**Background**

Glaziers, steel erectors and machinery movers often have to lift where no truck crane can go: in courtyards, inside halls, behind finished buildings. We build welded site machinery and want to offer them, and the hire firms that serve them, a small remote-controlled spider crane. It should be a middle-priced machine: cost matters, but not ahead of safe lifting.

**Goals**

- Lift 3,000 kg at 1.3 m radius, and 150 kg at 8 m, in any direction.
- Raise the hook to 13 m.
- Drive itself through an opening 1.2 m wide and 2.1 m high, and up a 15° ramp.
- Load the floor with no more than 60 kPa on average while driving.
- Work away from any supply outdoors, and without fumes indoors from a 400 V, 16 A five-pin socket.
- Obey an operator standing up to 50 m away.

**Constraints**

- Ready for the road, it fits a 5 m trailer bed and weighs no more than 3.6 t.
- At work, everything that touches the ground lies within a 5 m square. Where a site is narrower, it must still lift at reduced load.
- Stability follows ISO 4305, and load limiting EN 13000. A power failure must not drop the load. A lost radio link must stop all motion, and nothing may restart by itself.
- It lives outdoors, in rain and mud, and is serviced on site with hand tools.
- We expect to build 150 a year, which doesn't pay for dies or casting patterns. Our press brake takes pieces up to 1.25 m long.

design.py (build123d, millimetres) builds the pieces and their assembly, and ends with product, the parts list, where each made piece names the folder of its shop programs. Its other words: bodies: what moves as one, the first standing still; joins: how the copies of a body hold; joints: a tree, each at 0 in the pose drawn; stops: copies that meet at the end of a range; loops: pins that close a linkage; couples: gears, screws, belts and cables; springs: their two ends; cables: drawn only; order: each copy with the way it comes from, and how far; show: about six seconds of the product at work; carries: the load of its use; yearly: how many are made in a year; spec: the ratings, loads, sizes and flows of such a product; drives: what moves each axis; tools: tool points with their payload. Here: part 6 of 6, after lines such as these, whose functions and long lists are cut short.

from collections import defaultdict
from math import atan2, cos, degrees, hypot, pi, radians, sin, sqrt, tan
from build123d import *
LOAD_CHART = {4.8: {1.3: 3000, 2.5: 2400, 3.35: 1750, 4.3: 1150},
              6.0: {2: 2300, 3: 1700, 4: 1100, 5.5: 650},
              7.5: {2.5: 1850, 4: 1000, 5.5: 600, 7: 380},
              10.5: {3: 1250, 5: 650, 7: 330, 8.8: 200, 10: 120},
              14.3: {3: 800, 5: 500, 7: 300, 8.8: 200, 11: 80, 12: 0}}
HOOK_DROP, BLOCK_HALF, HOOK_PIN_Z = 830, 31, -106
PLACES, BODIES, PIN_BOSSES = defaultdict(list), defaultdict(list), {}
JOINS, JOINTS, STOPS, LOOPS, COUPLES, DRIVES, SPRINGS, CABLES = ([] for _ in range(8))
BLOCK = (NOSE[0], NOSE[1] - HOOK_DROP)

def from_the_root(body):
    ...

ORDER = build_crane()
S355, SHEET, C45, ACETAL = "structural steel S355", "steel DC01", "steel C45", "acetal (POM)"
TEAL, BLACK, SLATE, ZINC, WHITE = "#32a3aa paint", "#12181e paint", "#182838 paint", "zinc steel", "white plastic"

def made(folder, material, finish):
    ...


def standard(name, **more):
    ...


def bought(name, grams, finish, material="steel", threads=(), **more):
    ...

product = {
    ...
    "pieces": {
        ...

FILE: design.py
        "Bush 60x50": bought("wrapped composite bush 60 x 65 x 50", 190, "bronze", "bronze"),
        "Lock nut M10": standard("ISO7040 M10"),
        "Washer M10": standard("ISO7089 M10"),
        "Wide washer M4": bought("large or penny washer ISO7093 M4, 12 x 1, zinc steel", 1, ZINC),
        "Wide washer M12": bought("large or penny washer ISO7093 M12, 37 x 3, zinc steel", 22, ZINC),
        "Earth lug": bought("crimped earth lug 6 mm2 for an M6 screw", 2, "tin", "copper"),
        "Floor grommet": bought("rubber grommet for a 50 mm hole in 5 mm plate", 9, "black rubber", "rubber EPDM"),
        "Deck grommet": bought("rubber grommet for a 76 mm hole in 10 mm plate", 18, "black rubber", "rubber EPDM"),
        "Column grommet": bought("rubber grommet for a 60 mm hole in 13 mm plate", 16, "black rubber", "rubber EPDM"),
        "Tapped boss M6": made("tapped_boss_m6", S355, BLACK),
        "Tapped boss M8": made("tapped_boss_m8", S355, BLACK),
        "Tapped boss M10": made("tapped_boss_m10", S355, BLACK),
        "Cap screw M12x30": standard("ISO4762 M12x30"),
        "Bolt M12x25": standard("ISO4017 M12x25"),
        "Cap screw M12x35": standard("ISO4762 M12x35"),
        "Cap screw M12x25": standard("ISO4762 M12x25"),
        "Bolt M8x16": standard("ISO4017 M8x16"),
        "Bolt M10x20": standard("ISO4017 M10x20"),
        "Cap screw M10x30": standard("ISO4762 M10x30"),
        "Bolt M8x20": standard("ISO4017 M8x20"),
        "Bolt M8x200": standard("ISO4017 M8x200"),
        "Button screw M6x16": standard("ISO7380 M6x16"),
        "Button screw M3x8": standard("ISO7380 M3x8"),
        "Cap screw M4x16": standard("ISO4762 M4x16"),
        "Button screw M6x10": standard("ISO7380 M6x10"),
        "Cap screw M16x60": standard("ISO4762 M16x60"),
        "Cap screw M16x55": standard("ISO4762 M16x55"),
        "Bolt M8x22": standard("ISO4017 M8x22"),
        "Cap screw M8x25": standard("ISO4762 M8x25"),
        "Cap screw M8x50": standard("ISO4762 M8x50"),
        "Button screw M10x16": standard("ISO7380 M10x16"),
        "Button screw M10x20": standard("ISO7380 M10x20"),
        "Button screw M4x8": standard("ISO7380 M4x8"),
        "Bolt M8x12": standard("ISO4017 M8x12"),
        "Bolt M10x25": standard("ISO4017 M10x25"),
        "Bolt M8x30": standard("ISO4017 M8x30"),
        "Bolt M10x60": standard("ISO4017 M10x60"),
        "Bolt M10x140": standard("ISO4017 M10x140"),
    },
    "bodies": dict(BODIES),
    "joins": JOINS,  # welds are MAG fillets, and butt seams between the troughs; screws into metal are set with threadlocker
    "joints": from_the_root("chassis"),
    "stops": STOPS,
    "loops": LOOPS,
    "couples": COUPLES,
    "springs": SPRINGS,
    "drives": DRIVES,
    "tools": [{"on": "Hook-1", "at": [BLOCK[0], 0, BLOCK[1] + HOOK_PIN_Z - 156], "payload_kg": LOAD_CHART[4.8][1.3]}],  # the chart's greatest load: short boom, 1.3 m radius
    "carries": [{"on": ["Hook-1"], "newtons": 17000}],
    # Oil, 200 bar continuous and 250 at the relief: 32 l/min from the diesel's pump (13.3 kW at the relief) or 8.7 l/min from the mains
    #   motor's (3.6 kW), each through a check valve in the bank. The cylinders take the full pressure; port reliefs hold the motors to 200.
    #   Ten spools, two hoses each: four legs, slew, luff, telescope, winch (these three through the swivel), two tracks.
    #   Brakes are spring-applied: the travel motors lift their own, and a shuttle valve and a hose lift the winch's.
    # 400 V, 8.5 A: CEE inlet, RCD, fuses, contactor and overload relay in the starter box, four cores to the mains motor, and an earth
    #   wire to the chassis. A charger in the box gives the battery 10 A through a lead of its own while the diesel stands.
    # 12 V, 150 A: battery to starter, back by the earth strap; the alternator charges through the same pair.
    # 12 V, 7.5 A: battery, the board's fuse and load-dump suppressor, the key, and back to the board for radio, display, sensors,
    #   tower lamp, sounder and the 5 V regulator.
    # 12 V coil rail, 5 A: key, stop button, the receiver's stop relays, a relay that holds itself once the reset button is pressed,
    #   and the watchdog's relay, all in series. It feeds the twenty spool coils (1 A each, three at a time, pulsed, their current
    #   measured), the unloading valve, the fuel solenoid and the contactor, each with a low-side switch of its own. So either stop, a
    #   lost link or a hung controller unloads the pumps and stops diesel and motor, and nothing restarts before reset and a start order.
    #   The over-hoist switch and the bought load limiter's two cut-out relays, in series, hold a third relay, which alone feeds the coils
    #   for hoist up, telescope out and luff down. The limiter is fed, and reads the sensors, at the loom's junction.
    # Inputs: radio (RS-232); reset and diesel or mains (key loom); tilt, slew angle, and each leg's ground, index pin and slide sensors
    #   (sensor loom, with the contactor's coil and its mains-present contact); through the slip ring, luff pressure, last wraps, and
    #   the reel's length, angle and over-hoist signals.
    "cables": CABLES,
    "order": ORDER,
    "show": [
        {"move": {"leg 3 lift": 25, "near track": 180, "far track": 180}, "seconds": 0.5},
        {"move": {"leg 3 lift": 0, "near track": 360, "far track": 360}, "seconds": 0.5},
        {"move": {"leg 4 lift": 25}, "seconds": 0.5},
        {"move": {"leg 4 lift": 0}, "seconds": 0.5},
        {"move": {"hoist": 2500}, "seconds": 1},
        {"move": {"luff": 33, "dead end": -33, "switch hanger": -33, "telescope": 900, "hoist": 1300}, "seconds": 1.5},
        {"move": {"slew": 80}, "seconds": 1},
        {"move": {"hoist": 5000, "hook turn": 90}, "seconds": 1},
        {"move": {"slew": 0, "telescope": 0, "luff": 0, "dead end": 0, "switch hanger": 0, "hoist": 0}, "seconds": 1.5},
    ],
    "spec": {"grams": 3000000, "volts": 12},
}
